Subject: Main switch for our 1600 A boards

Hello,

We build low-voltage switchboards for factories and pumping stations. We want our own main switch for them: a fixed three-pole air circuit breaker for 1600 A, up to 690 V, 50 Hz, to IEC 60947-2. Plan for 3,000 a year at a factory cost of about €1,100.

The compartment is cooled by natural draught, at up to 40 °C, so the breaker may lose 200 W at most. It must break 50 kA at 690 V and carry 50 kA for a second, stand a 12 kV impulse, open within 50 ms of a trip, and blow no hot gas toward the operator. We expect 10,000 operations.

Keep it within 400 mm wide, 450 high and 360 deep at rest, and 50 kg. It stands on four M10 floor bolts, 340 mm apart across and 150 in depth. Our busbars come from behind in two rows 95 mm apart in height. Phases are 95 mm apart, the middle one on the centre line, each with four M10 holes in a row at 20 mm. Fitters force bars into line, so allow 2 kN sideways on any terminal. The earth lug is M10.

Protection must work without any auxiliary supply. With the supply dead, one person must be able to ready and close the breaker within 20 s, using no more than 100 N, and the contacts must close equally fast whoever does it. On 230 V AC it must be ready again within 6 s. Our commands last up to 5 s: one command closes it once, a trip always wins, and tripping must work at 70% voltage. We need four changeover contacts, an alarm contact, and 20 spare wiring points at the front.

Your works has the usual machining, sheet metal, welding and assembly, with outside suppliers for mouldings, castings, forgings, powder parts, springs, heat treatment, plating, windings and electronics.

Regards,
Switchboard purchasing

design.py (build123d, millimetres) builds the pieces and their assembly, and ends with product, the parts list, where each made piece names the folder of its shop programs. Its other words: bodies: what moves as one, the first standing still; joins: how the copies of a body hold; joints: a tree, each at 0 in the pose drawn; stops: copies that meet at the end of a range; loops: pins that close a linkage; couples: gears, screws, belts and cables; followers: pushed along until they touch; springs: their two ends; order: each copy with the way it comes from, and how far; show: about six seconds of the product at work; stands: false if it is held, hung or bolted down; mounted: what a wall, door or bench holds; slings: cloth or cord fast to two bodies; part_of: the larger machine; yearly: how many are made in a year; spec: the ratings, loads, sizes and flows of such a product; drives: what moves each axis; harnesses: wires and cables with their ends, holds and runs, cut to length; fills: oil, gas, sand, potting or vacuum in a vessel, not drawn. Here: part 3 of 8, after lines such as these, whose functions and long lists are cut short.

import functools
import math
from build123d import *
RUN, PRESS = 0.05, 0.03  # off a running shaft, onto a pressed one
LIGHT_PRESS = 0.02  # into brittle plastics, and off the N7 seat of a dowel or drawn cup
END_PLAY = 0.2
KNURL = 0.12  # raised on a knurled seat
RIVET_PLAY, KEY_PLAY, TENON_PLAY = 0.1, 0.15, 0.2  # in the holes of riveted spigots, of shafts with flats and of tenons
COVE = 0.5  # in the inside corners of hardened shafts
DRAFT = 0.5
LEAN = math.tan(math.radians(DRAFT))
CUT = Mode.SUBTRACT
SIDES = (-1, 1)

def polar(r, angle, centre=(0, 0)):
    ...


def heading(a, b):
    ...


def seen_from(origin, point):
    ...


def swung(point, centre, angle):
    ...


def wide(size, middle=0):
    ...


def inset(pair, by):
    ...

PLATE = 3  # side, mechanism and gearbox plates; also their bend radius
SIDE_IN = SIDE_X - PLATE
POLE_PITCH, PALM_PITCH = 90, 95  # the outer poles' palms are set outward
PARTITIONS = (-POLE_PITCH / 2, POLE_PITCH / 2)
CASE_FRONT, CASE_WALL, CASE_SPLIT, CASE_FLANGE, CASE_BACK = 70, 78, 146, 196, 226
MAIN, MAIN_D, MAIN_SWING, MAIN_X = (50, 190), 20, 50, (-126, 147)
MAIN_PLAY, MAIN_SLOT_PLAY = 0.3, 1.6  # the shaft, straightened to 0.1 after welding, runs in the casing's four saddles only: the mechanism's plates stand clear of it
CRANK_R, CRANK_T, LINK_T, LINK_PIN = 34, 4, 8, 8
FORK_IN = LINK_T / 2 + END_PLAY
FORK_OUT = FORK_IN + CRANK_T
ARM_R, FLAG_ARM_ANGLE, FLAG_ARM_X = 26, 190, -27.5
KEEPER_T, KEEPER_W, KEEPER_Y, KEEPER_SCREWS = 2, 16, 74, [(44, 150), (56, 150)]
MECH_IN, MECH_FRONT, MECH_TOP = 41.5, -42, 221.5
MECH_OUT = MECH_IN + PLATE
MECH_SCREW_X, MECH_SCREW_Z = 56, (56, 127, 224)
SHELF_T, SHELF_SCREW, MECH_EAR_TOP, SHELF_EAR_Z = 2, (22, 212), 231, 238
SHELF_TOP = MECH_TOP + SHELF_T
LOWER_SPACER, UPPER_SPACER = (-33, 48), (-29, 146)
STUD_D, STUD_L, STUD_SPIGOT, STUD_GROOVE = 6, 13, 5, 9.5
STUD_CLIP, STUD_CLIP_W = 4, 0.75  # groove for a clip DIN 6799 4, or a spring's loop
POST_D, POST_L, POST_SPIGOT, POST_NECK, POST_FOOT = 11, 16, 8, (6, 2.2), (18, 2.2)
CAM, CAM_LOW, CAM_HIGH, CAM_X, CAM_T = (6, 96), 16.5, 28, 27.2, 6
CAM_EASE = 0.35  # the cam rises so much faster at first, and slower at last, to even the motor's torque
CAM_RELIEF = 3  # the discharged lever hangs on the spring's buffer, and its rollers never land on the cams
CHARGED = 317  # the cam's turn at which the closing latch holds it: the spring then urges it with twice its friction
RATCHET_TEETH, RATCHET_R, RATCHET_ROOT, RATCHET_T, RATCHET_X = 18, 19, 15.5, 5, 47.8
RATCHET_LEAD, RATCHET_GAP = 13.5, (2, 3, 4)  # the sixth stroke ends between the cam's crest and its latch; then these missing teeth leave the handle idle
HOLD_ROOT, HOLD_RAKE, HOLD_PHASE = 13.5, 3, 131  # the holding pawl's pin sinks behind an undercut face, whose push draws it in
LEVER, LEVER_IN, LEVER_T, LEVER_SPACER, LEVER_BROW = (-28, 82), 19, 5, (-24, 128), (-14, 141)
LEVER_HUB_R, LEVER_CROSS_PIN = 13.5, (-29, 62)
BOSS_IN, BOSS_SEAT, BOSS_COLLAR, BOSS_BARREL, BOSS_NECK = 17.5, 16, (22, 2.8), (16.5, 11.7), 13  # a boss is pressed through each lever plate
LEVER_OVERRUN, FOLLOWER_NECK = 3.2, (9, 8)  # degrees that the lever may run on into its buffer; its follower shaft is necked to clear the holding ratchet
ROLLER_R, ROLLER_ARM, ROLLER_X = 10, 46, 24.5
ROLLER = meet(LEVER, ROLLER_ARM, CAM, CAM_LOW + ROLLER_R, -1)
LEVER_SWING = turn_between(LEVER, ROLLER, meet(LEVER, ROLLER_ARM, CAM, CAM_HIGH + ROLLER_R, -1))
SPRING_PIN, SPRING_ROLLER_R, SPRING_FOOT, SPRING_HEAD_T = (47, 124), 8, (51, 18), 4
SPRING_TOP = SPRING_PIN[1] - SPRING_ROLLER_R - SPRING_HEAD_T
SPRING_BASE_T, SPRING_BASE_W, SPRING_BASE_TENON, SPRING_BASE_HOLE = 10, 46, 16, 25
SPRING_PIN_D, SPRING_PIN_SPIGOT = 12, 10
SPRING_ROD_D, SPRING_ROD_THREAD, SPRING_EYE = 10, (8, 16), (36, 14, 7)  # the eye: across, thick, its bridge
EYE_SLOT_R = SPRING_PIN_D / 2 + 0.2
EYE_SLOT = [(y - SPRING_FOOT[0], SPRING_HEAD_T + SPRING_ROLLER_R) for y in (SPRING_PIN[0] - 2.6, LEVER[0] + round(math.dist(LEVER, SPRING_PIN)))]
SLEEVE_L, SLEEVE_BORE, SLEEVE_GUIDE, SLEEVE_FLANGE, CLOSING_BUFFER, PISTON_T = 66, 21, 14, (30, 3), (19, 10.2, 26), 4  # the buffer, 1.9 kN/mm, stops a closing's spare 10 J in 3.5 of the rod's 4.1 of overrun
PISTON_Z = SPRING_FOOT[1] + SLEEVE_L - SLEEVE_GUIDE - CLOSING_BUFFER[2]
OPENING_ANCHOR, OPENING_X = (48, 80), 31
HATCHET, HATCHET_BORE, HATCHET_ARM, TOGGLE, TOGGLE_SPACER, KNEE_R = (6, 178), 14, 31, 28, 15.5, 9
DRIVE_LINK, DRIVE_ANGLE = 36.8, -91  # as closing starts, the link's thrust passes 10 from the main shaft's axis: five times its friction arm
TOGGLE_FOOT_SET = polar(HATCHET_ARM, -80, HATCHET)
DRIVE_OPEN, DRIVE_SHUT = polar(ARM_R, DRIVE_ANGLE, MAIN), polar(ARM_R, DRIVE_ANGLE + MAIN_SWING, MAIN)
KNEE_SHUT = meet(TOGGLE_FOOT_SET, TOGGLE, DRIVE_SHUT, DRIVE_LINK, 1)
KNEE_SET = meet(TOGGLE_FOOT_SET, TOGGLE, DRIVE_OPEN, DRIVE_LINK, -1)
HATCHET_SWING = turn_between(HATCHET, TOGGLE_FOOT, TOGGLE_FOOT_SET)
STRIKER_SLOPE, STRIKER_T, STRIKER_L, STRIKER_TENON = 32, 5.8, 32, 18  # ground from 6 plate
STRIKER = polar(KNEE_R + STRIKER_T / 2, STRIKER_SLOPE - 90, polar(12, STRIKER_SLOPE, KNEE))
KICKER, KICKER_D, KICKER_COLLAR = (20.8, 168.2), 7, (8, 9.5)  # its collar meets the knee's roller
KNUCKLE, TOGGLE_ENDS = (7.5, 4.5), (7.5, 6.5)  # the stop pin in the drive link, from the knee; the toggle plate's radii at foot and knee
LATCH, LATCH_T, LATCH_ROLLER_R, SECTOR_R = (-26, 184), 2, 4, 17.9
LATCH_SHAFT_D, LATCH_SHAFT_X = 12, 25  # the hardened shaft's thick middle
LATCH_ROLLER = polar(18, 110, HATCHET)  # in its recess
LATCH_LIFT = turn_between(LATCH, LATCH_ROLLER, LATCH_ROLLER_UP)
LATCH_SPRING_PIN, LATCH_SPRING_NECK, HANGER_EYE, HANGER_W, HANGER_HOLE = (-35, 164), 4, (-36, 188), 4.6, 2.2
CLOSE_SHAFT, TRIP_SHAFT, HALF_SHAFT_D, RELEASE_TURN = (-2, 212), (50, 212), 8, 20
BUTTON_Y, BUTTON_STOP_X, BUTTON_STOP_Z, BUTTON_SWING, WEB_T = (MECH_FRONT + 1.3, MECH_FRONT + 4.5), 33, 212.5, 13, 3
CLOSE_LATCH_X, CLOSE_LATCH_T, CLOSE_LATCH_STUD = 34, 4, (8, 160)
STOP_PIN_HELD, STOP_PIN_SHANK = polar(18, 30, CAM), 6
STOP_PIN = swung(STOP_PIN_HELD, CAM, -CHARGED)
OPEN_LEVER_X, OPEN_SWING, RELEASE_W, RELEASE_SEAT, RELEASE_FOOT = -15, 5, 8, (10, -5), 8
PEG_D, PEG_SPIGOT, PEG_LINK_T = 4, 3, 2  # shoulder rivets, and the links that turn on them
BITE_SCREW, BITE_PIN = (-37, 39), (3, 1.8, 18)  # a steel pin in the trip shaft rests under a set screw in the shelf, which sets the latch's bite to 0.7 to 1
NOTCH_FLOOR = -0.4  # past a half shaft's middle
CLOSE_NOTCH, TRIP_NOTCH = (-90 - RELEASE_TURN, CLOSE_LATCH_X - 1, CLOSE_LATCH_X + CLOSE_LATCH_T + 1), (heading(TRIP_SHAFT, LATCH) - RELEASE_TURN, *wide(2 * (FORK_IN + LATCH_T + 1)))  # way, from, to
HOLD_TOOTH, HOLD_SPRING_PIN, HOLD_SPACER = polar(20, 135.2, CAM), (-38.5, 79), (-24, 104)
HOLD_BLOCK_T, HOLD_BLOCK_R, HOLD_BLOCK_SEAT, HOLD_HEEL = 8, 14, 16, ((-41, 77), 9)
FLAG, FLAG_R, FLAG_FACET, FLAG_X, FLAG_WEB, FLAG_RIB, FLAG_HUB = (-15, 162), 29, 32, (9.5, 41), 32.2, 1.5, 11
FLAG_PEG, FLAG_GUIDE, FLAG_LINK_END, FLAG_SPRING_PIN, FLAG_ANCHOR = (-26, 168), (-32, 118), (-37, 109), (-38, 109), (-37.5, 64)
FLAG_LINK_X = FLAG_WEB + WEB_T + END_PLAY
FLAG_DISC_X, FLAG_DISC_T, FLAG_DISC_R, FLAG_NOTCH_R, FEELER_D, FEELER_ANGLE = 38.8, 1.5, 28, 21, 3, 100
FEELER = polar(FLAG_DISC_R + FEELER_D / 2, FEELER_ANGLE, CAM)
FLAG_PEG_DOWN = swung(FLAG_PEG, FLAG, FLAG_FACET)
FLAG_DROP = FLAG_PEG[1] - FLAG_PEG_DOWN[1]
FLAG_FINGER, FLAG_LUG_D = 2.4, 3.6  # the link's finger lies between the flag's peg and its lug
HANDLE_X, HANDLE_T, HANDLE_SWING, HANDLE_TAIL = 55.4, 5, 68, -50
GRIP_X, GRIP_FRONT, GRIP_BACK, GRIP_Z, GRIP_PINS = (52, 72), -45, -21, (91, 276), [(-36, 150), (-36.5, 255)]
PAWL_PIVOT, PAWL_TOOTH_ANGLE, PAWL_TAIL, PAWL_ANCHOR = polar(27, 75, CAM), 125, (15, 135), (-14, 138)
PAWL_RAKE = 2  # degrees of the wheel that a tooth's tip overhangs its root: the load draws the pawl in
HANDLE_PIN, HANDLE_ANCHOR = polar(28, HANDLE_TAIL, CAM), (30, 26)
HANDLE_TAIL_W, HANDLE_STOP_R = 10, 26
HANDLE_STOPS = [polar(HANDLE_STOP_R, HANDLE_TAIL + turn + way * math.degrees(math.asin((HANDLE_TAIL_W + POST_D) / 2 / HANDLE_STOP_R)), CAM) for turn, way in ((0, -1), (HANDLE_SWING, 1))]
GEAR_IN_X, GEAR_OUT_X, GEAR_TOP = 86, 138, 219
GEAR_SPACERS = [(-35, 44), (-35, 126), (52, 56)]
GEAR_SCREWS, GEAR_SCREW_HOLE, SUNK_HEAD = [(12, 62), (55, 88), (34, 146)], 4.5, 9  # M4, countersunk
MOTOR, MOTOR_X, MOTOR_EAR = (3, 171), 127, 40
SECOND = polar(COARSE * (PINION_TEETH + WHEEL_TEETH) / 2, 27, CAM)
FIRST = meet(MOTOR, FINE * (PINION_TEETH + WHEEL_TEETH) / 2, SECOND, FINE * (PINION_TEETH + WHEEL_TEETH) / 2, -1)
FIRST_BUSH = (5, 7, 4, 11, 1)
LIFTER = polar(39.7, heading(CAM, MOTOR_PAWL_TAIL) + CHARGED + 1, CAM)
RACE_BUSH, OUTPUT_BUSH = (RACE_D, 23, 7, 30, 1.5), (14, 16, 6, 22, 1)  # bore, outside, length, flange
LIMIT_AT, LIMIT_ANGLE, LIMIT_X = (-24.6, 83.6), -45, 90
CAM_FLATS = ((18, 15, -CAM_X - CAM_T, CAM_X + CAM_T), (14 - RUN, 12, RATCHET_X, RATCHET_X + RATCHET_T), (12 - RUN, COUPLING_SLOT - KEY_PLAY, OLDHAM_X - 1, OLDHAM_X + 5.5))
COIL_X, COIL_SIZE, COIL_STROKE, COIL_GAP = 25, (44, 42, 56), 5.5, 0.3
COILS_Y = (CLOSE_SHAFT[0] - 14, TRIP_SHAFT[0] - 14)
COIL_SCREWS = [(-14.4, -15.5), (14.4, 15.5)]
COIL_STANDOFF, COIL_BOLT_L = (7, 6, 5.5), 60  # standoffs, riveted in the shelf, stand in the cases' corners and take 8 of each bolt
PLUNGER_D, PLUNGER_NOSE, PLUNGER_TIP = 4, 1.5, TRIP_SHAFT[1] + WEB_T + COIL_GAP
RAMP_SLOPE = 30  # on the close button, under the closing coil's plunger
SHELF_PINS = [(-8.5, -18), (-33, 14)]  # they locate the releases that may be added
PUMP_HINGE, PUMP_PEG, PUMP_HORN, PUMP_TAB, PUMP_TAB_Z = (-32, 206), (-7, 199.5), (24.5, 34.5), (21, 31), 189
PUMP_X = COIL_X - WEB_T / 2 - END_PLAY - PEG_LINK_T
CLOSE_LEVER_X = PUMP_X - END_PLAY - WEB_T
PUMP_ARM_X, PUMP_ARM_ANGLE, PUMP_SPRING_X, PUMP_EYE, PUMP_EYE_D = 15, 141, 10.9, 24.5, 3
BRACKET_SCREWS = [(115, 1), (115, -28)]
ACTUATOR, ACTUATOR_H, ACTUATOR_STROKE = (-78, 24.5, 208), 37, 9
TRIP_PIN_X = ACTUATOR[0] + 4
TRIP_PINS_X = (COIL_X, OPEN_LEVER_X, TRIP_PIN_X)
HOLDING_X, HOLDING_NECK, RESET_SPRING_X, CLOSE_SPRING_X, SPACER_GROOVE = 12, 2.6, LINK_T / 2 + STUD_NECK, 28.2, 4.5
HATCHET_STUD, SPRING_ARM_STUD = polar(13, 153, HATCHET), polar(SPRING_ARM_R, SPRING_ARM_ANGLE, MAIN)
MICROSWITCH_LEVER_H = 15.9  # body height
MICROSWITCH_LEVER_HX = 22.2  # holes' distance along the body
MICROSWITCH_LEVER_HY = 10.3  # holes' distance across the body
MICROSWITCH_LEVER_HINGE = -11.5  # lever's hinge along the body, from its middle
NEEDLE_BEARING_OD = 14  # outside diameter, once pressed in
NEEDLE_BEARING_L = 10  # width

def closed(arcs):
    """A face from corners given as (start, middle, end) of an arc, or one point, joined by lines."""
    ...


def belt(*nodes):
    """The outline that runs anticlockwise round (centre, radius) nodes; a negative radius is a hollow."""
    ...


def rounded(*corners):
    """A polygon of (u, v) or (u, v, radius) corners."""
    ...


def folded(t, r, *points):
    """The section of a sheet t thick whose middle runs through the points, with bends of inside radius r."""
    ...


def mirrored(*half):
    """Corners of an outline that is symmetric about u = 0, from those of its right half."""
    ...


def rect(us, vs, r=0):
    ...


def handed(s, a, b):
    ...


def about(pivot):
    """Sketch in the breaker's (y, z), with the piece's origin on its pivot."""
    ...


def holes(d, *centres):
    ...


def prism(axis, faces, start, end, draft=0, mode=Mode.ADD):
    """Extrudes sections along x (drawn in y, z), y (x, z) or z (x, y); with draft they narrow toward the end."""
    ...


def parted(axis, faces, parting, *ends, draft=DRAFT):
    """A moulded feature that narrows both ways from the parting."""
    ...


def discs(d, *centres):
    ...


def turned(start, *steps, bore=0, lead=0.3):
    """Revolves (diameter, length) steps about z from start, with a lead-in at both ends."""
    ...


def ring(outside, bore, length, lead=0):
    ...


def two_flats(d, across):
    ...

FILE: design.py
# ================================================================ mechanism
def mechanism_plate(s):
    mid, rear = s * (MECH_IN + PLATE / 2), CASE_FRONT - 2 * PLATE
    with BuildPart() as plate:
        with BuildSketch(Plane.YZ.offset(mid)):
            add(rounded((MECH_FRONT, 32, 4), (0, 32, 10), (32, 3, 10), (rear, 3, 8), (rear, MECH_EAR_TOP), (58, MECH_EAR_TOP, 2), (58, MECH_TOP), (-37.5, MECH_TOP), (-37.5, 228, 1.5), (MECH_FRONT, 228, 1.5),
                        (MECH_FRONT, 156, 2), (MECH_FRONT + 2, 152, 2), (MECH_FRONT, 148, 2)))
            add(belt(*[(end, (MAIN_D + MAIN_SLOT_PLAY) / 2) for end in (MAIN, (rear + 5, MAIN[1]))]), mode=CUT)
            holes(20, CAM)
            holes(8, LEVER, LATCH, HATCHET)
            add(rect(wide(SPRING_BASE_TENON + TENON_PLAY, SPRING_FOOT[0]), (SPRING_FOOT[1] - SPRING_BASE_T, SPRING_FOOT[1] + TENON_PLAY)), mode=CUT)
            holes(6, CLOSE_SHAFT, TRIP_SHAFT)
            holes(STUD_SPIGOT, FLAG)
            holes(POST_SPIGOT + RIVET_PLAY, OPENING_ANCHOR)
            holes(4.5, SHELF_SCREW)
            holes(8 + RIVET_PLAY if s > 0 else 8.4, LOWER_SPACER)
            holes(6 + RIVET_PLAY if s > 0 else 5.3, UPPER_SPACER)
            if s > 0:
                holes(STUD_SPIGOT, FLAG_GUIDE, FLAG_ANCHOR, HANDLE_ANCHOR)
                holes(POST_SPIGOT + RIVET_PLAY, *HANDLE_STOPS)
                holes(6, KICKER)
            else:
                holes(4, *KEEPER_SCREWS)
        extrude(amount=PLATE / 2, both=True)
        for heights in ((46, 136), (207, MECH_EAR_TOP)):
            prism("z", folded(PLATE, PLATE, (mid, rear - 1), (mid, CASE_FRONT - PLATE / 2), (s * (MECH_SCREW_X + 7.5), CASE_FRONT - PLATE / 2)), *heights)
        prism("y", discs(6.6, *[(s * MECH_SCREW_X, z) for z in MECH_SCREW_Z]), rear, CASE_FRONT, mode=CUT)
    return plate.part


def make_left_mechanism_plate():
    return mechanism_plate(-1)


def make_right_mechanism_plate():
    return mechanism_plate(1)


def make_shelf():
    t, mid, tab = SHELF_T, SHELF_T / 2, wide(16, SHELF_SCREW[0])
    with BuildPart() as shelf:
        with BuildSketch():
            add(rounded(*mirrored((MECH_IN - 0.2, MECH_FRONT), (MECH_IN - 0.2, -37.3), (MECH_OUT, -37.3),
                                  (MECH_OUT, tab[0] - t), (MECH_IN - 2 * t - 1, tab[0] - t), (MECH_IN - 2 * t - 1, tab[1] + t), (MECH_OUT, tab[1] + t), (MECH_OUT, 57.8), (MECH_IN - 0.5, 57.8), (MECH_IN - 0.5, 64))))
            add(rounded((-46, 4), (-46, -20), (-17.5, -12, 1), (-17.5, -2.5, 1)), mode=CUT)
            holes(27, (-21.5, 33))  # for an undervoltage release
            holes(5, (-35.5, -32), (-4, 40), (0, 8.5))
            holes(3.2, (-5, 49))
            holes(3 - LIGHT_PRESS, *SHELF_PINS)
            add(rect(wide(HANGER_W + 0.2), wide(2, HANGER_EYE[0])), mode=CUT)
            holes(13, *[(COIL_X, y) for y in COILS_Y])
            holes(COIL_STANDOFF[2], *[(COIL_X + dx, y + dy) for y in COILS_Y for dx, dy in COIL_SCREWS])
            holes(3, BITE_SCREW)
        extrude(amount=t)
        ear = SHELF_EAR_Z - MECH_TOP
        prism("x", folded(t, t, (63, mid), (CASE_FRONT - mid, mid), (CASE_FRONT - mid, ear)), *wide(2 * MECH_IN - 1))
        prism("y", rect(wide(POLE_PITCH + 14), wide(13, ear), 2), CASE_FRONT - t, CASE_FRONT)
        prism("y", discs(6.6, *[(x, ear) for x in PARTITIONS]), CASE_FRONT - t, CASE_FRONT, mode=CUT)
        prism("y", [folded(t, t, (s * (MECH_IN - 2 * t - 2), mid), (s * (MECH_IN - mid), mid), (s * (MECH_IN - mid), -15)) for s in SIDES], *tab)
        prism("x", discs(4, (SHELF_SCREW[0], SHELF_SCREW[1] - MECH_TOP)), -MECH_IN, MECH_IN, mode=CUT)
    return shelf.part


def rivet_tail(d, riveted, grip=PLATE, head=1):
    """The steps of a spigot through a plate: with its spun head, or as turned."""
    return [(d, grip), (d + 2 * head, head)] if riveted else [(d, grip + round(head * (1 + 2 * head / d) ** 2, 1))]


def spring_groove(d, width, z):
    revolve(Plane.XZ * rect((d / 2, 2 * d), wide(width, z)), Axis.Z, mode=CUT)


def make_lower_spacer(riveted=True):
    with BuildPart() as spacer:
        turned(-MECH_IN, (12, 2 * MECH_IN), *rivet_tail(8, riveted))
        for d, depth in ((6.8, 20), (8, 16)):
            prism("z", discs(d, (0, 0)), -MECH_IN, depth - MECH_IN, mode=CUT)
    return spacer.part


def riveted_spacer(d, length, riveted, grooves=()):
    """A spacer riveted into a plate at its far end, with an M5 end under z = 0, and grooves for springs."""
    with BuildPart() as spacer:
        turned(-9, (5, 9), (d, length), *rivet_tail(6, riveted))
        for z in grooves:
            spring_groove(SPACER_GROOVE, 1, z)
    return spacer.part


def make_upper_spacer(riveted=True):
    return riveted_spacer(8, 2 * MECH_IN, riveted, [MECH_IN + x for x in (-RESET_SPRING_X, -HOLDING_X, HOLDING_X, RESET_SPRING_X, CLOSE_SPRING_X)])


def make_pivot_shaft():
    with BuildPart() as shaft:
        turned(-MECH_OUT - 2, (8 - RUN, PLATE + 2), (10 - RUN, 2 * MECH_IN), (8 - RUN, PLATE + 2))
    return shaft.part


def make_latch_shaft():
    end = [(10 - RUN, MECH_IN - LATCH_SHAFT_X), (8 - RUN, PLATE + 2)]
    with BuildPart() as shaft:
        turned(-MECH_OUT - 2, *end[::-1], (LATCH_SHAFT_D - RUN, 2 * LATCH_SHAFT_X), *end)
        for s in SIDES:
            cove(shaft, s * LATCH_SHAFT_X)
    return shaft.part


def make_latch_link_shaft():
    groove = 1.15  # DIN 6799 9
    with BuildPart() as shaft:
        turned(-MECH_OUT, (8 - RUN, PLATE), (HATCHET_BORE - RUN, MECH_IN + FORK_IN), (16, CLOSE_LATCH_X - END_PLAY - FORK_IN),
               (12 - RUN, CLOSE_LATCH_T + 2 * END_PLAY), (9, groove), (12 - RUN, MECH_IN - CLOSE_LATCH_X - CLOSE_LATCH_T - END_PLAY - groove), (8 - RUN, PLATE))
    return shaft.part


def make_latch_link_sleeve():
    return ring(17, HATCHET_BORE + 0.25, MECH_IN - FORK_IN, 0.3)


def make_stud():  # its spigot is knurled
    with BuildPart() as stud:
        turned(-CRANK_T, (STUD_SPIGOT + KNURL, CRANK_T), (STUD_D - RUN, STUD_GROOVE), (STUD_CLIP, STUD_CLIP_W), (STUD_D - RUN, STUD_L - STUD_GROOVE - STUD_CLIP_W))
    return stud.part


def make_post(riveted=True):  # anchor of an opening spring, and stop of the handle
    with BuildPart() as post:
        turned(-POST_L, (POST_D, POST_L - POST_FOOT[1]), POST_FOOT, *rivet_tail(POST_SPIGOT, riveted))
        spring_groove(*POST_NECK, OPENING_X - MECH_IN)
    return post.part


def make_kicker_pin():  # stops the latch link, and breaks the toggle's knee as it opens
    with BuildPart() as pin:
        turned(-10, (6, 10), (14, 3), (11, 20.5), KICKER_COLLAR, (KICKER_D, FORK_OUT + 0.3 + LINK_T / 2))
    return pin.part


def make_cam_shaft():
    (body, _, left, right), (journal, _, _, ratchet_end), (neck, _, _, end) = CAM_FLATS
    clip = HANDLE_X + HANDLE_T + END_PLAY
    with BuildPart() as shaft:
        turned(-MECH_OUT - 3, (journal, MECH_OUT + 3 + left), (body, right - left), (journal, ratchet_end - right), (neck, clip - ratchet_end), (9, 1.15), (neck, end - clip - 1.15))
        for _, across, *ends in CAM_FLATS:
            prism("z", [rect(wide(20), handed(s, across / 2, 10)) for s in SIDES], *ends, mode=CUT)
    return shaft.part


def keyed_hole(d, across, *_):
    add(two_flats(d + KEY_PLAY, across + KEY_PLAY), mode=CUT)


def make_cam():
    rest, low = heading(CAM, ROLLER), CAM_LOW - CAM_RELIEF
    start, crest, tip = rest - 10, rest - 321, rest - 336
    shares = [k / 16 for k in range(17)]
    spiral = [polar(low + (CAM_HIGH - low) * share * (1 + CAM_EASE * (1 - share)), start + (crest - start) * share) for share in shares]
    point = polar(CAM_HIGH - 0.4, tip)  # the last stretch falls, so that the spring urges the cam onto its latch
    with BuildPart() as cam:
        with BuildSketch():
            add(closed([[polar(low, rest + 28), polar(low, rest), spiral[0]], *[spiral[k:k + 3] for k in range(0, 16, 2)], [spiral[-1], polar(CAM_HIGH - 0.1, (crest + tip) / 2), point],
                        [polar(CAM_HIGH - 6, rest + 26)]]))
            keyed_hole(*CAM_FLATS[0])
            with about(CAM):
                holes(STOP_PIN_SHANK, STOP_PIN)
        extrude(amount=CAM_T)
    return cam.part


def make_cam_stop_pin():
    with BuildPart() as pin:
        turned(-CAM_T, (STOP_PIN_SHANK + PRESS, CAM_T), (7, 5.5), (4, FLAG_DISC_T + 0.8))
    return pin.part


def make_cam_sleeve():
    return ring(22, 18.25, CAM_X - RATCHET_T / 2, 0.3)


def ratchet_outline(count, root, tip, first, rake, missing=(), hand=1):
    """Saw teeth whose steep faces look backward, or with hand -1 forward."""
    tooth = ((root, 0, 0.4), (tip, -rake, 0.3), (tip, 2 - rake, 0))
    return rounded(*[(*polar(r, first + hand * (k * 360 / count + turn)), corner) for k in range(count) for r, turn, corner in (tooth[:1] if k in missing else tooth)])


def ratchet(flats, root, *teeth):
    with BuildPart() as wheel:
        with BuildSketch():
            add(ratchet_outline(RATCHET_TEETH, root, RATCHET_R, *teeth))
            keyed_hole(*flats)
        extrude(amount=RATCHET_T)
    return wheel.part


def make_holding_ratchet():
    return ratchet(CAM_FLATS[0], HOLD_ROOT, HOLD_PHASE, HOLD_RAKE)


def make_handle_ratchet():
    return ratchet(CAM_FLATS[1], RATCHET_ROOT, PAWL_TOOTH_ANGLE + RATCHET_LEAD, PAWL_RAKE, RATCHET_GAP)


def make_pawl_hub():
    end = [(12, BOSS_IN - END_PLAY - FORK_IN - PLATE - 0.5), (13 + PRESS, PLATE + 0.5)]
    with BuildPart() as hub:
        turned(END_PLAY - BOSS_IN, *end, (HOLD_BLOCK_SEAT + PRESS, 2 * FORK_IN), *end[::-1], bore=10)
    return hub.part


def make_pawl_block():  # between the pawl's plates; a fitter lifts the pawl by its heel
    with BuildPart() as block:
        with BuildSketch(), about(LEVER):
            add(belt((LEVER, HOLD_BLOCK_R), HOLD_HEEL))
            holes(HOLD_BLOCK_SEAT, LEVER)
            holes(4.2, HOLD_SPRING_PIN)
        extrude(amount=HOLD_BLOCK_T)
    return block.part


def make_holding_pawl():
    with BuildPart() as pawl:
        with BuildSketch(), about(LEVER):
            add(belt((HOLD_SPRING_PIN, 4.5), (LEVER, 10), (HOLD_TOOTH, 4.8), (HOLD_SPACER, 6)))
            holes(13, LEVER)
            holes(4 - LIGHT_PRESS, HOLD_TOOTH)
            holes(4, HOLD_SPRING_PIN, HOLD_SPACER)
        extrude(amount=PLATE)
    return pawl.part


def make_pawl_spring_pin():  # knurled in the middle, and grooved for the two springs
    end = [(4 - RUN, HOLDING_X - FORK_IN - PLATE - 0.5), (HOLDING_NECK, 1), (4 - RUN, 2.5)]
    with BuildPart() as pin:
        turned(-HOLDING_X - 3, *end[::-1], (4 + KNURL, 2 * (FORK_IN + PLATE)), *end)
    return pin.part


def make_pawl_spacer():
    with BuildPart() as spacer:
        turned(-FORK_IN - PLATE - 1, (4 + PRESS, PLATE + 1), (11, 2 * FORK_IN), (4 + PRESS, PLATE + 1))
    return spacer.part

def make_charging_lever():
    turns = (-LEVER_OVERRUN, 0, -LEVER_SWING)
    arc = [[swung(polar(r, heading(LEVER, CAM), CAM), LEVER, turn) for turn in turns] for r in (12, -12)]
    with BuildPart() as lever:
        with BuildSketch(), about(LEVER):
            add(belt((LEVER, LEVER_HUB_R), (LEVER_CROSS_PIN, 7), (ROLLER, 11), (SPRING_PIN, 11), (polar(9, STRIKER_SLOPE, STRIKER), 9), (LEVER_BROW, 7), (LEVER_SPACER, 7)))
            add(closed([arc[0], arc[1][::-1]]), mode=CUT)
            holes(24, *[swung(CAM, LEVER, turn) for turn in turns[::2]])
            holes(BOSS_SEAT, LEVER)
            holes(10, ROLLER)
            holes(6, LEVER_CROSS_PIN)
            holes(SPRING_PIN_SPIGOT, SPRING_PIN)
            holes(4, LEVER_SPACER)
            with Locations(STRIKER):
                Rectangle(STRIKER_TENON + TENON_PLAY, STRIKER_T + TENON_PLAY, rotation=STRIKER_SLOPE, mode=CUT)
        extrude(amount=LEVER_T)
    return lever.part


def make_striker():
    with BuildPart() as striker:
        with BuildSketch():
            Rectangle(2 * LEVER_IN, STRIKER_L)
            Rectangle(2 * (LEVER_IN + LEVER_T), STRIKER_TENON)
            holes(2, *[(a * LEVER_IN, b * (STRIKER_TENON / 2 + 0.9)) for a in SIDES for b in SIDES])
            add(rect(wide(LINK_T + 3), (0, STRIKER_L), 2), mode=CUT)  # the drive link's way
        extrude(amount=STRIKER_T)
    return striker.part


def lever_tie(d, spigot):
    with BuildPart() as tie:
        turned(-LEVER_IN - LEVER_T, (spigot + PRESS, LEVER_T), (d, 2 * LEVER_IN), (spigot + PRESS, LEVER_T))
    return tie.part


def make_lever_spacer():
    return lever_tie(6, 4)


def make_lever_cross_pin():
    return lever_tie(8, 6)


def make_spring_pin():
    return lever_tie(SPRING_PIN_D - RUN, SPRING_PIN_SPIGOT)


def make_follower_shaft():
    end = [(10 + PRESS, LEVER_T), (10, ROLLER_X + 10 + END_PLAY - LEVER_IN - LEVER_T), (8, 1.05), (10, 1.5)]  # needle bearing HK1010, clip DIN 6799 8
    with BuildPart() as shaft:
        turned(-LEVER_IN - sum(length for _, length in end), *end[::-1], (12, 2 * LEVER_IN), *end)
        spring_groove(*FOLLOWER_NECK, 0)
    return shaft.part


def make_cam_roller():
    return ring(2 * ROLLER_R, NEEDLE_BEARING_OD - LIGHT_PRESS, NEEDLE_BEARING_L, 0.3)


def lever_boss(*barrel):
    """The lever's bearing on the pivot shaft; its neck reaches out to the mechanism's plate."""
    steps = [(BOSS_SEAT + PRESS, LEVER_IN + LEVER_T - BOSS_IN), BOSS_COLLAR, *barrel]
    with BuildPart() as boss:
        turned(0, *steps, (BOSS_NECK, MECH_IN - END_PLAY - BOSS_IN - sum(length for _, length in steps)), bore=10)
    return boss.part


def make_left_lever_boss():
    return lever_boss(BOSS_BARREL)


def make_right_lever_boss():  # the flag's spring passes its neck
    return lever_boss()


def make_spring_roller():
    return ring(2 * SPRING_ROLLER_R, SPRING_PIN_D, LEVER_IN - SPRING_EYE[1] / 2 - 2 * END_PLAY, 0.3)


def make_spring_rod(milled=True):
    (across, thick, bridge), r, shank = SPRING_EYE, EYE_SLOT_R, SPRING_TOP - PISTON_Z
    with BuildPart() as rod:
        turned(-shank - SPRING_ROD_THREAD[1], SPRING_ROD_THREAD, (SPRING_ROD_D - RUN, shank), (across, SPRING_HEAD_T + SPRING_ROLLER_R + r + bridge), lead=0.8)
        if milled:
            prism("z", [rect(handed(s, thick / 2, across), wide(2 * across)) for s in SIDES], SPRING_HEAD_T, across, mode=CUT)
            prism("x", belt(*[(end, r) for end in EYE_SLOT]), *wide(across), mode=CUT)
    return rod.part


def make_spring_sleeve():
    foot = -SPRING_BASE_T - SLEEVE_FLANGE[1]
    with BuildPart() as sleeve:
        turned(foot, SLEEVE_FLANGE, (SPRING_BASE_HOLE + KNURL, SPRING_BASE_T), (SPRING_BASE_HOLE - 0.5, SLEEVE_L), bore=SPRING_ROD_D, lead=0.5)
        prism("z", discs(SLEEVE_BORE, (0, 0)), foot, SLEEVE_L - SLEEVE_GUIDE, mode=CUT)
    return sleeve.part


def make_closing_buffer():
    return ring(*CLOSING_BUFFER)


def make_buffer_piston():
    return ring(SLEEVE_BORE - 0.2, SPRING_ROD_THREAD[0] + 0.1, PISTON_T, 0.3)


def make_spring_base():
    with BuildPart() as base:
        with BuildSketch():
            Rectangle(2 * MECH_IN, SPRING_BASE_W)
            Rectangle(2 * MECH_OUT, SPRING_BASE_TENON)
            holes(SPRING_BASE_HOLE, (0, 0))
        extrude(amount=-SPRING_BASE_T)
    return base.part


def make_latch_link():  # as it stands when set
    thrust = 36  # the way that its nose presses on the latch's roller
    touch = polar(-LATCH_ROLLER_R - 0.1, thrust, LATCH_ROLLER)  # with play for the roller to drop in
    nose = heading(HATCHET, polar(0.6, thrust + 90, touch))
    stud = swung(HATCHET_STUD, HATCHET, HATCHET_SWING)
    with BuildPart() as link:
        with BuildSketch(), about(HATCHET):
            add(belt((HATCHET, 13.8), (stud, 6), (TOGGLE_FOOT_SET, 8), (KICKER, -KICKER_D / 2)))
            add(closed([[HATCHET], [polar(-5, thrust + 90, touch)], [polar(SECTOR_R, nose + turn, HATCHET) for turn in (0, 40, 80)]]))
            holes(HATCHET_BORE, HATCHET)
            holes(LINK_PIN, TOGGLE_FOOT_SET)
            holes(STUD_SPIGOT, stud)
        extrude(amount=LINK_T)
    return link.part


def knee_bend(foot, knee, drive):
    return (heading(knee, drive) - heading(foot, knee) + 180) % 360 - 180


def make_toggle_plate():  # the drive link's pin swings round its knee, and seats on its horn when the knee is past centre
    knee, (foot_r, knee_r) = (TOGGLE, 0), TOGGLE_ENDS
    shut, bent = [knee_bend(TOGGLE_FOOT_SET, *pose) + heading((0, 0), KNUCKLE) for pose in ((KNEE_SHUT, DRIVE_SHUT), (KNEE_SET, DRIVE_OPEN))]
    inner, way, outer = [[polar(math.hypot(*KNUCKLE) + dr, turn, knee) for turn in (shut + 1, 90, bent + 2)] for dr in (-2.15, 0, 2.15)]
    u, v = way[0]
    with BuildPart() as plate:
        with BuildSketch():
            add(belt(((0, 0), foot_r), (knee, knee_r)))
            add(rounded((0, -foot_r), (TOGGLE + 4.6, -foot_r, 5), (u + 1.2, v - 2.8, 0.6), (u + 1.2, v), (0, v)))
            add(closed([inner, outer[::-1]]), mode=CUT)
            holes(4.3, *way[::2])
            holes(LINK_PIN, (0, 0), knee)
            holes(4, (TOGGLE_SPACER, 0))
        extrude(amount=CRANK_T)
    return plate.part


def make_toggle_spacer():
    return fork_tie(6, CRANK_T)


def make_drive_link():
    with BuildPart() as link:
        with BuildSketch():
            add(belt(((0, 0), 8), ((14, -15.2), -10), ((25, -15.7), -10), ((DRIVE_LINK, 0), 8)))  # hollowed over the striker
            holes(LINK_PIN, (0, 0), (DRIVE_LINK, 0))
            holes(4 - LIGHT_PRESS, KNUCKLE)
        extrude(amount=LINK_T)
    return link.part


def make_knee_roller():
    return ring(2 * KNEE_R, LINK_PIN, 6, 0.3)


def make_opening_latch():  # as it stands when latched; its tooth bites 1, and is free once the trip shaft has turned 14 degrees
    way = heading(LATCH, TRIP_SHAFT)
    tooth = lambda back, under: polar(HALF_SHAFT_D / 2 + under, way - 90, polar(-back, way, TRIP_SHAFT))
    spring_pin = swung(LATCH_SPRING_PIN, LATCH, -LATCH_LIFT)
    with BuildPart() as latch:
        with BuildSketch(), about(LATCH):
            add([belt((LATCH, 9), (spring_pin, 4.5)), belt((LATCH, 9), (LATCH_ROLLER, 5.5))])
            add(rounded((0, 189.6), (26, 193, 10), tooth(9, 2.6), tooth(0.3, 2.6), tooth(0, 0.15), tooth(8, 0.15), (24, 203, 10), (-1, 200)))
            holes(LATCH_SHAFT_D, LATCH)
            holes(4, LATCH_ROLLER, spring_pin)
        extrude(amount=LATCH_T)
    return latch.part


def fork_tie(d, plate, neck=None):
    with BuildPart() as tie:
        turned(-FORK_IN - plate, (4 + PRESS, plate), (d, 2 * FORK_IN), (4 + PRESS, plate))
        if neck:
            spring_groove(*neck, 0)
    return tie.part


def make_spring_hanger():  # its head lies on the shelf
    neck, head, half = MECH_TOP - HANGER_EYE[1], SHELF_TOP - HANGER_EYE[1], HANGER_W / 2
    with BuildPart() as hanger:
        with BuildSketch():
            Circle(half)
            add(rounded(*mirrored((0.6, 0), (0.6, neck), (half, neck + 1), (half, head), (3, head), (3, head + 1.5, 0.5))))
            holes(HANGER_HOLE, (0, 0))
        extrude(amount=1)
    return hanger.part


def make_latch_spacer():
    return fork_tie(5, LATCH_T, (LATCH_SPRING_NECK, 1.4))


def make_latch_axle():
    return fork_tie(5 - RUN, LATCH_T)


def make_latch_roller():
    return ring(2 * LATCH_ROLLER_R, 5, LINK_T, 0.2)


def make_closing_latch():
    (toe_y, toe_z), tip_y = (STOP_PIN_HELD[0] - 1.5, STOP_PIN_HELD[1] + 3.5), CLOSE_SHAFT[0] + HALF_SHAFT_D / 2
    with BuildPart() as latch:
        with BuildSketch(), about(HATCHET):
            add(belt((HATCHET, 10), (CLOSE_LATCH_STUD, 6.5), (swung(KICKER, HATCHET, -5), -6.3)))
            add(rounded((0, 182), (13, 182), (tip_y + 4, CLOSE_SHAFT[1] - 0.8), (tip_y, CLOSE_SHAFT[1] - 0.2), (tip_y, 204)))
            add(rounded((2.5, 158), (toe_y, 124, 10), (toe_y, toe_z), (toe_y + 9, toe_z, 2), (toe_y + 9, 128, 10), (13, 162)))
            holes(12, HATCHET)
            holes(STUD_SPIGOT, CLOSE_LATCH_STUD)
        extrude(amount=CLOSE_LATCH_T)
    return latch.part


def half_shaft(left, across, pins, way, *notch, grooves=()):
    """A release shaft. Its notch faces the latch once it has turned"""
    with BuildPart() as shaft:
        turned(left, (6 - RUN, END_PLAY - MECH_IN - left), (HALF_SHAFT_D - RUN, 2 * (MECH_IN - END_PLAY)), (6 - RUN, PLATE + END_PLAY))
        for z in grooves:
            spring_groove(SPACER_GROOVE, 1, z)
        prism("z", Rot(0, 0, way) * rect((NOTCH_FLOOR, 6), wide(12)), *notch, mode=CUT)
        prism(across, discs(2, *[(0, x) for x in pins]), -5, 5, mode=CUT)
    return shaft.part


def make_closing_shaft():
    return half_shaft(-MECH_OUT, "x", [CLOSE_LEVER_X], *CLOSE_NOTCH, grooves=[PUMP_SPRING_X])


def make_trip_shaft():
    with BuildPart() as shaft:
        add(half_shaft(ACTUATOR[0], "y", TRIP_PINS_X, *TRIP_NOTCH))
        prism("x", discs(BITE_PIN[0], (0, BITE_SCREW[0])), -5, 5, mode=CUT)
    return shaft.part


def release_hub(*arms):
    """A hub with a seat behind for its spring"""
    seat_y, seat_z = RELEASE_SEAT
    return [*discs(13, (0, 0)), rounded((-1, -RELEASE_FOOT, 1), (seat_y + 3.5, -RELEASE_FOOT, 1), (seat_y + 3.5, seat_z), (6, seat_z, 1), (4, -2), (-1, -2)), *arms]


def spring_spigot():
    prism("y", discs(3.4, (RELEASE_SEAT[0], 0)), RELEASE_SEAT[1] - 0.5, RELEASE_SEAT[1] + 2.5)


def paddle_gap(top, foot):
    """The room between the opening lever's paddles, drafted for a slide."""
    with BuildPart() as gap:
        prism("y", rect(wide(100), inset((OPEN_LEVER_X - COIL_X, 0), RELEASE_W / 2 - LEAN * (top + 12))), top, foot, DRAFT)
    return gap.part


def make_opening_lever(drilled=True):  # one paddle for the shunt coil, one for the button
    far, (seat_y, seat_z) = OPEN_LEVER_X - COIL_X, RELEASE_SEAT
    paddle, gap = release_hub(rect((-19, -4), (0, WEB_T), 1)), paddle_gap(10, -10)
    with BuildPart() as lever:
        prism("z", paddle, *wide(RELEASE_W), DRAFT)
        prism("z", paddle, *wide(-RELEASE_W, far), DRAFT)
        add(gap, mode=CUT)
        prism("y", rect(wide(5, seat_y), inset((far, 0), RELEASE_W / 2 - 0.1)), -RELEASE_FOOT, seat_z - 0.1, DRAFT)
        spring_spigot()
        Hole(HALF_SHAFT_D / 2)
        if drilled:
            prism("y", discs(2, (0, 0), (0, far)), -9, 7, mode=CUT)
    return lever.part


def make_closing_lever(drilled=True):  # its nib rests under the shelf
    peg, nib = seen_from(CLOSE_SHAFT, PUMP_PEG), belt(((-3, 4.5), 1.3), ((-6.5, MECH_TOP - CLOSE_SHAFT[1] - 1.3), 1.3))
    with BuildPart() as lever:
        parted("z", release_hub(nib), 0, -WEB_T, WEB_T)
        prism("z", belt(((0, 0), 5), (peg, 5.5)), 0, WEB_T, DRAFT)
        spring_spigot()
        Hole(HALF_SHAFT_D / 2)
        prism("z", discs(PEG_SPIGOT + RIVET_PLAY, peg), 0, WEB_T, mode=CUT)
        if drilled:
            prism("x", discs(2, (0, 0)), -7, 7, mode=CUT)
    return lever.part


def make_anti_pump_link():  # its step stands square to the line from hinge to peg
    way, mid, foot = heading(PUMP_HINGE, PUMP_PEG), PUMP_X + PEG_LINK_T / 2, PUMP_TAB_Z + 5.5
    by_peg = lambda ahead, over: polar(over, way + 90, polar(ahead, way, PUMP_PEG))
    horn = [((y, TRIP_SHAFT[1] - 1), 1) for y in inset(PUMP_HORN, 1)[::-1]]
    step = [(by_peg(1 - PEG_D / 2, -2.9), -1), (by_peg(-PEG_D / 2, 0.3), 0), (by_peg(-8.5, 3.2), -4)]
    with BuildPart() as link:
        with BuildSketch(Plane.YZ.offset(PUMP_X)):
            add(belt((PUMP_HINGE, 4.2), ((-10, 196), 4), (swung(HATCHET, PUMP_HINGE, 12.5), -8), *[((y, foot), 0) for y in PUMP_TAB], *horn, ((-1.5, 211), -15), *step))
            holes(PEG_D, PUMP_HINGE)
        extrude(amount=PEG_LINK_T)
        prism("y", folded(PEG_LINK_T, PEG_LINK_T, (mid, foot), (mid, PUMP_TAB_Z), (7.4, PUMP_TAB_Z)), *PUMP_TAB)
        prism("z", discs(PUMP_EYE_D, (PUMP_SPRING_X, PUMP_EYE)), *wide(PEG_LINK_T, PUMP_TAB_Z), mode=CUT)
    return link.part


def make_trip_lever(drilled=True):  # its toe is turned up, so that the actuator's stroke turns the trip shaft 21 degrees
    reach = ACTUATOR[1] - TRIP_SHAFT[0]
    with BuildPart() as lever:
        prism("z", rounded((-3, 3), (reach + 4.5, -12.3, 1), (reach - 2, -12.3, 1), (reach - 9, -8.6, 0.6), (reach - 10.4, -11.2, 1), (reach - 3, -15.3, 3), (reach + 6, -15.8, 2), (-2, -1.8)), -3, 3, DRAFT)
        prism("z", discs(12, (0, 0)), -3, 8, DRAFT)
        prism("z", discs(6.2, (0, 0)), -3, 8, DRAFT, CUT)
        if drilled:
            prism("y", discs(2, (0, TRIP_PIN_X - ACTUATOR[0])), -7, 7, mode=CUT)
    return lever.part


def button(s, finger_x, stop_x, arms, *pegs):
    """A push paddle on the latch's shaft, with a finger and a heel behind it."""
    shift, root, hub = Pos(-LATCH[0], -LATCH[1]), sum(BUTTON_Y) / 2, handed(s, FORK_IN + LATCH_T + END_PLAY, MECH_IN - 0.3)
    step = s * (LATCH_SHAFT_X + 1)
    with BuildPart() as paddle:
        parted("x", shift * rect(BUTTON_Y, (191, 217.5), 0.8), finger_x, s * 0.8, hub[1])
        parted("x", discs(15.6, (0, 0)) + [shift * rounded((root, 191.3), (-31, 185), (-30, 188), (root, 194.8))], finger_x, *hub)
        parted("x", [*[shift * arm for arm in arms], shift * rounded((root, 193), (-26, 186), (-22, 190), (root, 208))], finger_x, *wide(WEB_T, finger_x))
        prism("x", shift * rounded((root, BUTTON_STOP_Z), (-23, BUTTON_STOP_Z, 3), (-18, 218), (-18, MECH_TOP), (-20, MECH_TOP), (-24, 216.5, 2), (root, 216.5)), *wide(2.5, stop_x))  # rests under the shelf
        for end, bore in zip(hub, (LATCH_SHAFT_D, 10)):
            prism("x", discs(bore + 0.15 + 2 * LEAN * abs(end - step), (0, 0)), end, step, DRAFT, CUT)
        for peg in pegs:
            prism("x", discs(PEG_SPIGOT + RIVET_PLAY, seen_from(LATCH, peg)), *wide(WEB_T, finger_x), mode=CUT)
    return paddle.part


def heel(r, seat, way, swing):
    """A button's heel: just past its swing it lands on that diameter of the latch link's shaft"""
    return swung(polar(seat / 2 + r, way, HATCHET), LATCH, swing + 1), r


def make_open_button():
    tip = (TRIP_SHAFT[0] - 17, TRIP_SHAFT[1] + 5.6)
    return button(-1, OPEN_LEVER_X, OPEN_LEVER_X, [belt((LATCH, 6), ((-5, 182), -7), heel(3, 17, 90, OPEN_SWING), ((18, 203), 5), ((29, 213.5), -3), (tip, 2.5), ((24, 216), 4.5), ((9, 209.5), -5))])


def make_close_button():
    nose = (COILS_Y[0] + PLUNGER_D / 2 - PLUNGER_NOSE, PLUNGER_TIP + PLUNGER_NOSE)
    top, foot = (polar(along, RAMP_SLOPE, polar(PLUNGER_NOSE + COIL_GAP, RAMP_SLOPE - 90, nose)) for along in (1.5, -13))
    root = sum(BUTTON_Y) / 2
    ramp = rounded((root, 200), (-24, 186), (-19.5, 186), (-18, 203, 20), (*top, 0.3), (*foot, 2), (-31, 210.5, 4), (root, 210.5))
    return button(1, COIL_X, BUTTON_STOP_X, [ramp, belt((LATCH, 5.5), heel(2, 16, 120, BUTTON_SWING))], PUMP_HINGE)


def flag(s, facets, *arms):
    """Two faces on a web and hub; facets: the ways that the faces look."""
    turns = [facets[0] - FLAG_FACET / 2, sum(facets) / 2, facets[1] + FLAG_FACET / 2]
    corner = FLAG_R / math.cos(math.radians(FLAG_FACET / 2))
    with BuildPart() as part:
        parted("x", rounded(*[polar(corner, a) for a in turns], *[polar(corner - 2, a) for a in turns[::-1]]), s * FLAG_WEB, *handed(s, *FLAG_X))
        prism("x", rounded((0, 4), *[polar(corner - 1, a) for a in wide(FLAG_FACET - 2, 180)], (-20, 0), (0, -4)), *handed(s, FLAG_WEB, FLAG_WEB + FLAG_RIB))
        prism("x", list(arms), *handed(s, FLAG_WEB, FLAG_WEB + WEB_T))
        prism("x", discs(FLAG_HUB, (0, 0)), *handed(s, FLAG_WEB, MECH_IN - END_PLAY), DRAFT)
        prism("x", discs(STUD_D + 0.3, (0, 0)), *handed(s, FLAG_WEB, MECH_IN), DRAFT, CUT)
        if s > 0:
            prism("x", discs(FLAG_LUG_D, seen_from(FLAG, FLAG_PEG_DOWN)), FLAG_WEB + WEB_T, FLAG_LINK_X + PEG_LINK_T, DRAFT)
            prism("x", discs(PEG_SPIGOT + RIVET_PLAY, seen_from(FLAG, FLAG_PEG)), FLAG_WEB, FLAG_WEB + WEB_T, mode=CUT)
    return part.part


FLAG_FORK = heading(FLAG, polar(ARM_R, FLAG_ARM_ANGLE, MAIN))


def make_position_flag():
    fork = rounded((0, -4), (24, -14, 5), (42, -6.5), (57, -6.5, 1), (57, -3.1), (41, -3.1, 2), (41, 3.1, 2), (57, 3.1), (57, 6.5, 1), (37.5, 6.5, 3), (36, -3, 3), (24, -7.5, 4), (0, 4))
    return flag(-1, (180, 180 + FLAG_FACET), Rot(0, 0, FLAG_FORK) * fork)


def make_charge_flag():
    return flag(1, (180 - FLAG_FACET, 180), belt(((0, 0), 3), (seen_from(FLAG, FLAG_PEG), 4), (seen_from(FLAG, FLAG_PEG_DOWN), 2.5)))


def make_flag_disc():  # it runs on the outside of the cam's bush, and the stop pin drives it
    notch = FEELER_ANGLE - CHARGED
    with BuildPart() as disc:
        with BuildSketch():
            add(closed([[polar(FLAG_DISC_R, notch + turn) for turn in (7, 180, 326)], [polar(FLAG_NOTCH_R, notch + turn) for turn in (-3, 4, 12)]]))
            holes(20.3, (0, 0))
            holes(4.1, seen_from(CAM, STOP_PIN))
        extrude(amount=FLAG_DISC_T)
    return disc.part


def make_flag_link():  # it slides on a stud and on the flag's hub, and reaches round behind the upper spacer
    knots = [(-21, 160), (-21, 140), (FLAG_LINK_END[0], 131), FLAG_LINK_END]
    guide = lambda at, d: belt((at, d / 2), ((at[0], at[1] + FLAG_DROP), d / 2))
    top = FLAG_PEG[1] - PEG_D / 2
    finger = rounded((-21, top - FLAG_FINGER), (-21, top), (-29.5, top, 0.5), (-29.5, top - FLAG_FINGER, 0.5))
    with BuildPart() as link:
        with BuildSketch(), about(FLAG_PEG):
            add([folded(4, 2, *knots), guide(FLAG, FLAG_HUB + 5), guide(FLAG_GUIDE, STUD_D + 5), finger, belt(((-21, 143), 1.9), (FEELER, 3.5)), belt(((-21, 150), 1.9), (FLAG, 5)), *discs(8, FLAG_SPRING_PIN)])
            add([guide(FLAG, FLAG_HUB + 0.2), guide(FLAG_GUIDE, STUD_D + 0.2)], mode=CUT)
            holes(FEELER_D - LIGHT_PRESS, FEELER)
            holes(PEG_D, FLAG_SPRING_PIN)
        extrude(amount=PEG_LINK_T)
    return link.part


def make_peg(riveted=True):  # a shoulder rivet, spun over on a washer behind the plastic web
    shoulder = PEG_LINK_T + 2 * END_PLAY
    with BuildPart() as peg:
        turned(-shoulder - 1.2, (8, 1.2), (PEG_D - 2 * RUN, shoulder), *rivet_tail(PEG_SPIGOT, riveted, WEB_T + WASHERS[3][2], 0.8))
    return peg.part


def make_handle_arm():
    with BuildPart() as arm:
        with BuildSketch(), about(CAM):
            add([belt((CAM, 13), (PAWL_PIVOT, 7), (PAWL_ANCHOR, 7), ((-34, 128), 7.5)), belt(*[(at, HANDLE_TAIL_W / 2) for at in (CAM, HANDLE_PIN)])])
            add(rounded((GRIP_FRONT + 3.5, 128), (-14, 140), (-28, 170, 30), (-32, 268, 3), (GRIP_FRONT + 3.5, 268, 3)))
            holes(14 - LIGHT_PRESS, CAM)
            holes(STUD_D + RIVET_PLAY, PAWL_PIVOT)
            holes(4, PAWL_ANCHOR, HANDLE_PIN)
            holes(3, *GRIP_PINS)
        extrude(amount=HANDLE_T)
    return arm.part


def make_handle_grip(drilled=True):
    low, top = GRIP_Z
    with BuildPart() as grip:
        prism("y", rect(GRIP_X, GRIP_Z, 2), GRIP_BACK, GRIP_FRONT, DRAFT)
        prism("y", [rect(wide(HANDLE_T + 0.5, HANDLE_X + HANDLE_T / 2), (low + 3, top - 3), 1.2), rect((63.2, GRIP_X[1] - 2.8), (low + 3, top - 3), 1.2)], GRIP_BACK, GRIP_FRONT + 3, DRAFT, CUT)
        fillet(grip.edges().filter_by_position(Axis.Y, *wide(0.1, GRIP_FRONT + 3)), 0.8)
        prism("x", rounded((-20, 128), (-20, top + 1), (-39, top + 1), (-31, 262, 5), (-29, 150, 20)), *wide(30, sum(GRIP_X) / 2), mode=CUT)
        prism("y", [rect(wide(1.3, sum(GRIP_X) / 2 + (k - 2.5) * 2.8), (low + 22, top - 3)) for k in range(6)], GRIP_FRONT, GRIP_FRONT + 0.8, 10, CUT)
        if drilled:
            prism("x", discs(3, *GRIP_PINS), *GRIP_X, mode=CUT)
    return grip.part


def make_driving_pawl():
    tip = (*polar(RATCHET_ROOT - 0.25, PAWL_TOOTH_ANGLE, CAM), 0.6)
    with BuildPart() as pawl:
        with BuildSketch(), about(PAWL_PIVOT):
            add(belt((PAWL_PIVOT, 6), (PAWL_TAIL, 3)))
            add(rounded(polar(4, 90, PAWL_PIVOT), (*polar(26, 112, CAM), 6), polar(20.5, PAWL_TOOTH_ANGLE - 1.3 * PAWL_RAKE, CAM), tip, (*polar(21.5, 105, CAM), 4), polar(4, -90, PAWL_PIVOT)))
            holes(STUD_D, PAWL_PIVOT)
            holes(2, PAWL_TAIL)
        extrude(amount=RATCHET_T)
    return pawl.part


def make_pawl_pin():
    with BuildPart() as pin:
        turned(-HANDLE_T, (4 + PRESS, HANDLE_T), (5 - RUN, 6.9), (8, 1.5))
    return pin.part


def make_pawl_pivot(riveted=True):
    steps = [(STUD_D - RUN, 1.2), (STUD_CLIP, STUD_CLIP_W), (STUD_D - RUN, RATCHET_T + 0.1 + END_PLAY), (12, HANDLE_X - RATCHET_X - RATCHET_T - 0.1)]
    with BuildPart() as pivot:
        turned(-sum(length for _, length in steps), *steps, *rivet_tail(STUD_D, riveted, HANDLE_T))
    return pivot.part


# ================================================================ motor drive
def make_inner_gear_plate():
    with BuildPart() as plate:
        with BuildSketch(), about(CAM):
            add(rounded((MECH_FRONT, 36, 5), (20, 36, 10), (60, 48, 8), (60, 133, 8), (MECH_FRONT, 133, 5)))
            add(belt((FIRST, 6.5), ((FIRST[0] - 14, 130), 0), ((FIRST[0] + 14, 130), 0)))
            holes(FIRST_BUSH[1], FIRST)
            holes(RACE_BUSH[1], CAM)
            holes(10, SECOND)
            holes(5.3, *GEAR_SPACERS)
            holes(3, *LIMIT_SCREWS)
        extrude(amount=PLATE)
    return plate.part


def make_outer_gear_plate():
    mid, top = GEAR_OUT_X + PLATE / 2, GEAR_TOP - PLATE / 2
    with BuildPart() as plate:
        with BuildSketch(Plane.YZ.offset(GEAR_OUT_X)):
            add(rounded((MECH_FRONT - 1, 36, 5), (64, 36, 8), (64, 177, 4), (36, 177, 4), (12, 205, 4), (12, GEAR_TOP - 2 * PLATE), (MECH_FRONT - 1, GEAR_TOP - 2 * PLATE)))
            holes(OUTPUT_BUSH[1], CAM)
            holes(10, FIRST, SECOND)
            holes(POST_SPIGOT + RIVET_PLAY, *GEAR_SCREWS)
            holes(6 + RIVET_PLAY, *GEAR_SPACERS, *MOTOR_POSTS, LIFTER)
        extrude(amount=PLATE)
        prism("y", folded(PLATE, PLATE, (mid, GEAR_TOP - 2 * PLATE - 1), (mid, top), (109, top)), MECH_FRONT + 1, 10)
        prism("z", discs(4, *BRACKET_SCREWS) + [belt(((127, -36), 3.5), ((127, -50), 3.5)), rect((123, 133), (-1, 14), 1)], GEAR_TOP - PLATE, GEAR_TOP, mode=CUT)
    return plate.part


MOTOR_POSTS = [(MOTOR[0] + s * MOTOR_EAR, MOTOR[1]) for s in SIDES]
*LIMIT_SCREWS, LIMIT_HINGE = [swung((LIMIT_AT[0] + u, LIMIT_AT[1] + v), LIMIT_AT, LIMIT_ANGLE) for u, v in (
    *[(s * MICROSWITCH_LEVER_HX / 2, -s * MICROSWITCH_LEVER_HY / 2) for s in SIDES], (MICROSWITCH_LEVER_HINGE, MICROSWITCH_LEVER_H / 2 + 0.25))]


def make_gear_spacer(riveted=True):
    return riveted_spacer(8, GEAR_OUT_X - GEAR_IN_X - PLATE, riveted)


def make_motor_post(riveted=True):
    return riveted_spacer(9, GEAR_OUT_X - MOTOR_X, riveted)


def make_gearbox_collar(riveted=True):
    length = SIDE_IN - GEAR_OUT_X - PLATE
    with BuildPart() as spacer:
        turned(-length, (14, length), *rivet_tail(POST_SPIGOT, riveted))
        for d, depth in ((3.3, 11), (4, 8.5)):
            prism("z", discs(d, (0, 0)), -length, depth - length, mode=CUT)
    return spacer.part


def cove(shaft, z):
    """Rounds the root of the shoulder at z, against cracks in the quench."""
    fillet(shaft.edges().filter_by(GeomType.CIRCLE).filter_by_position(Axis.Z, *wide(0.1, z)).sort_by(SortBy.RADIUS)[0], COVE)
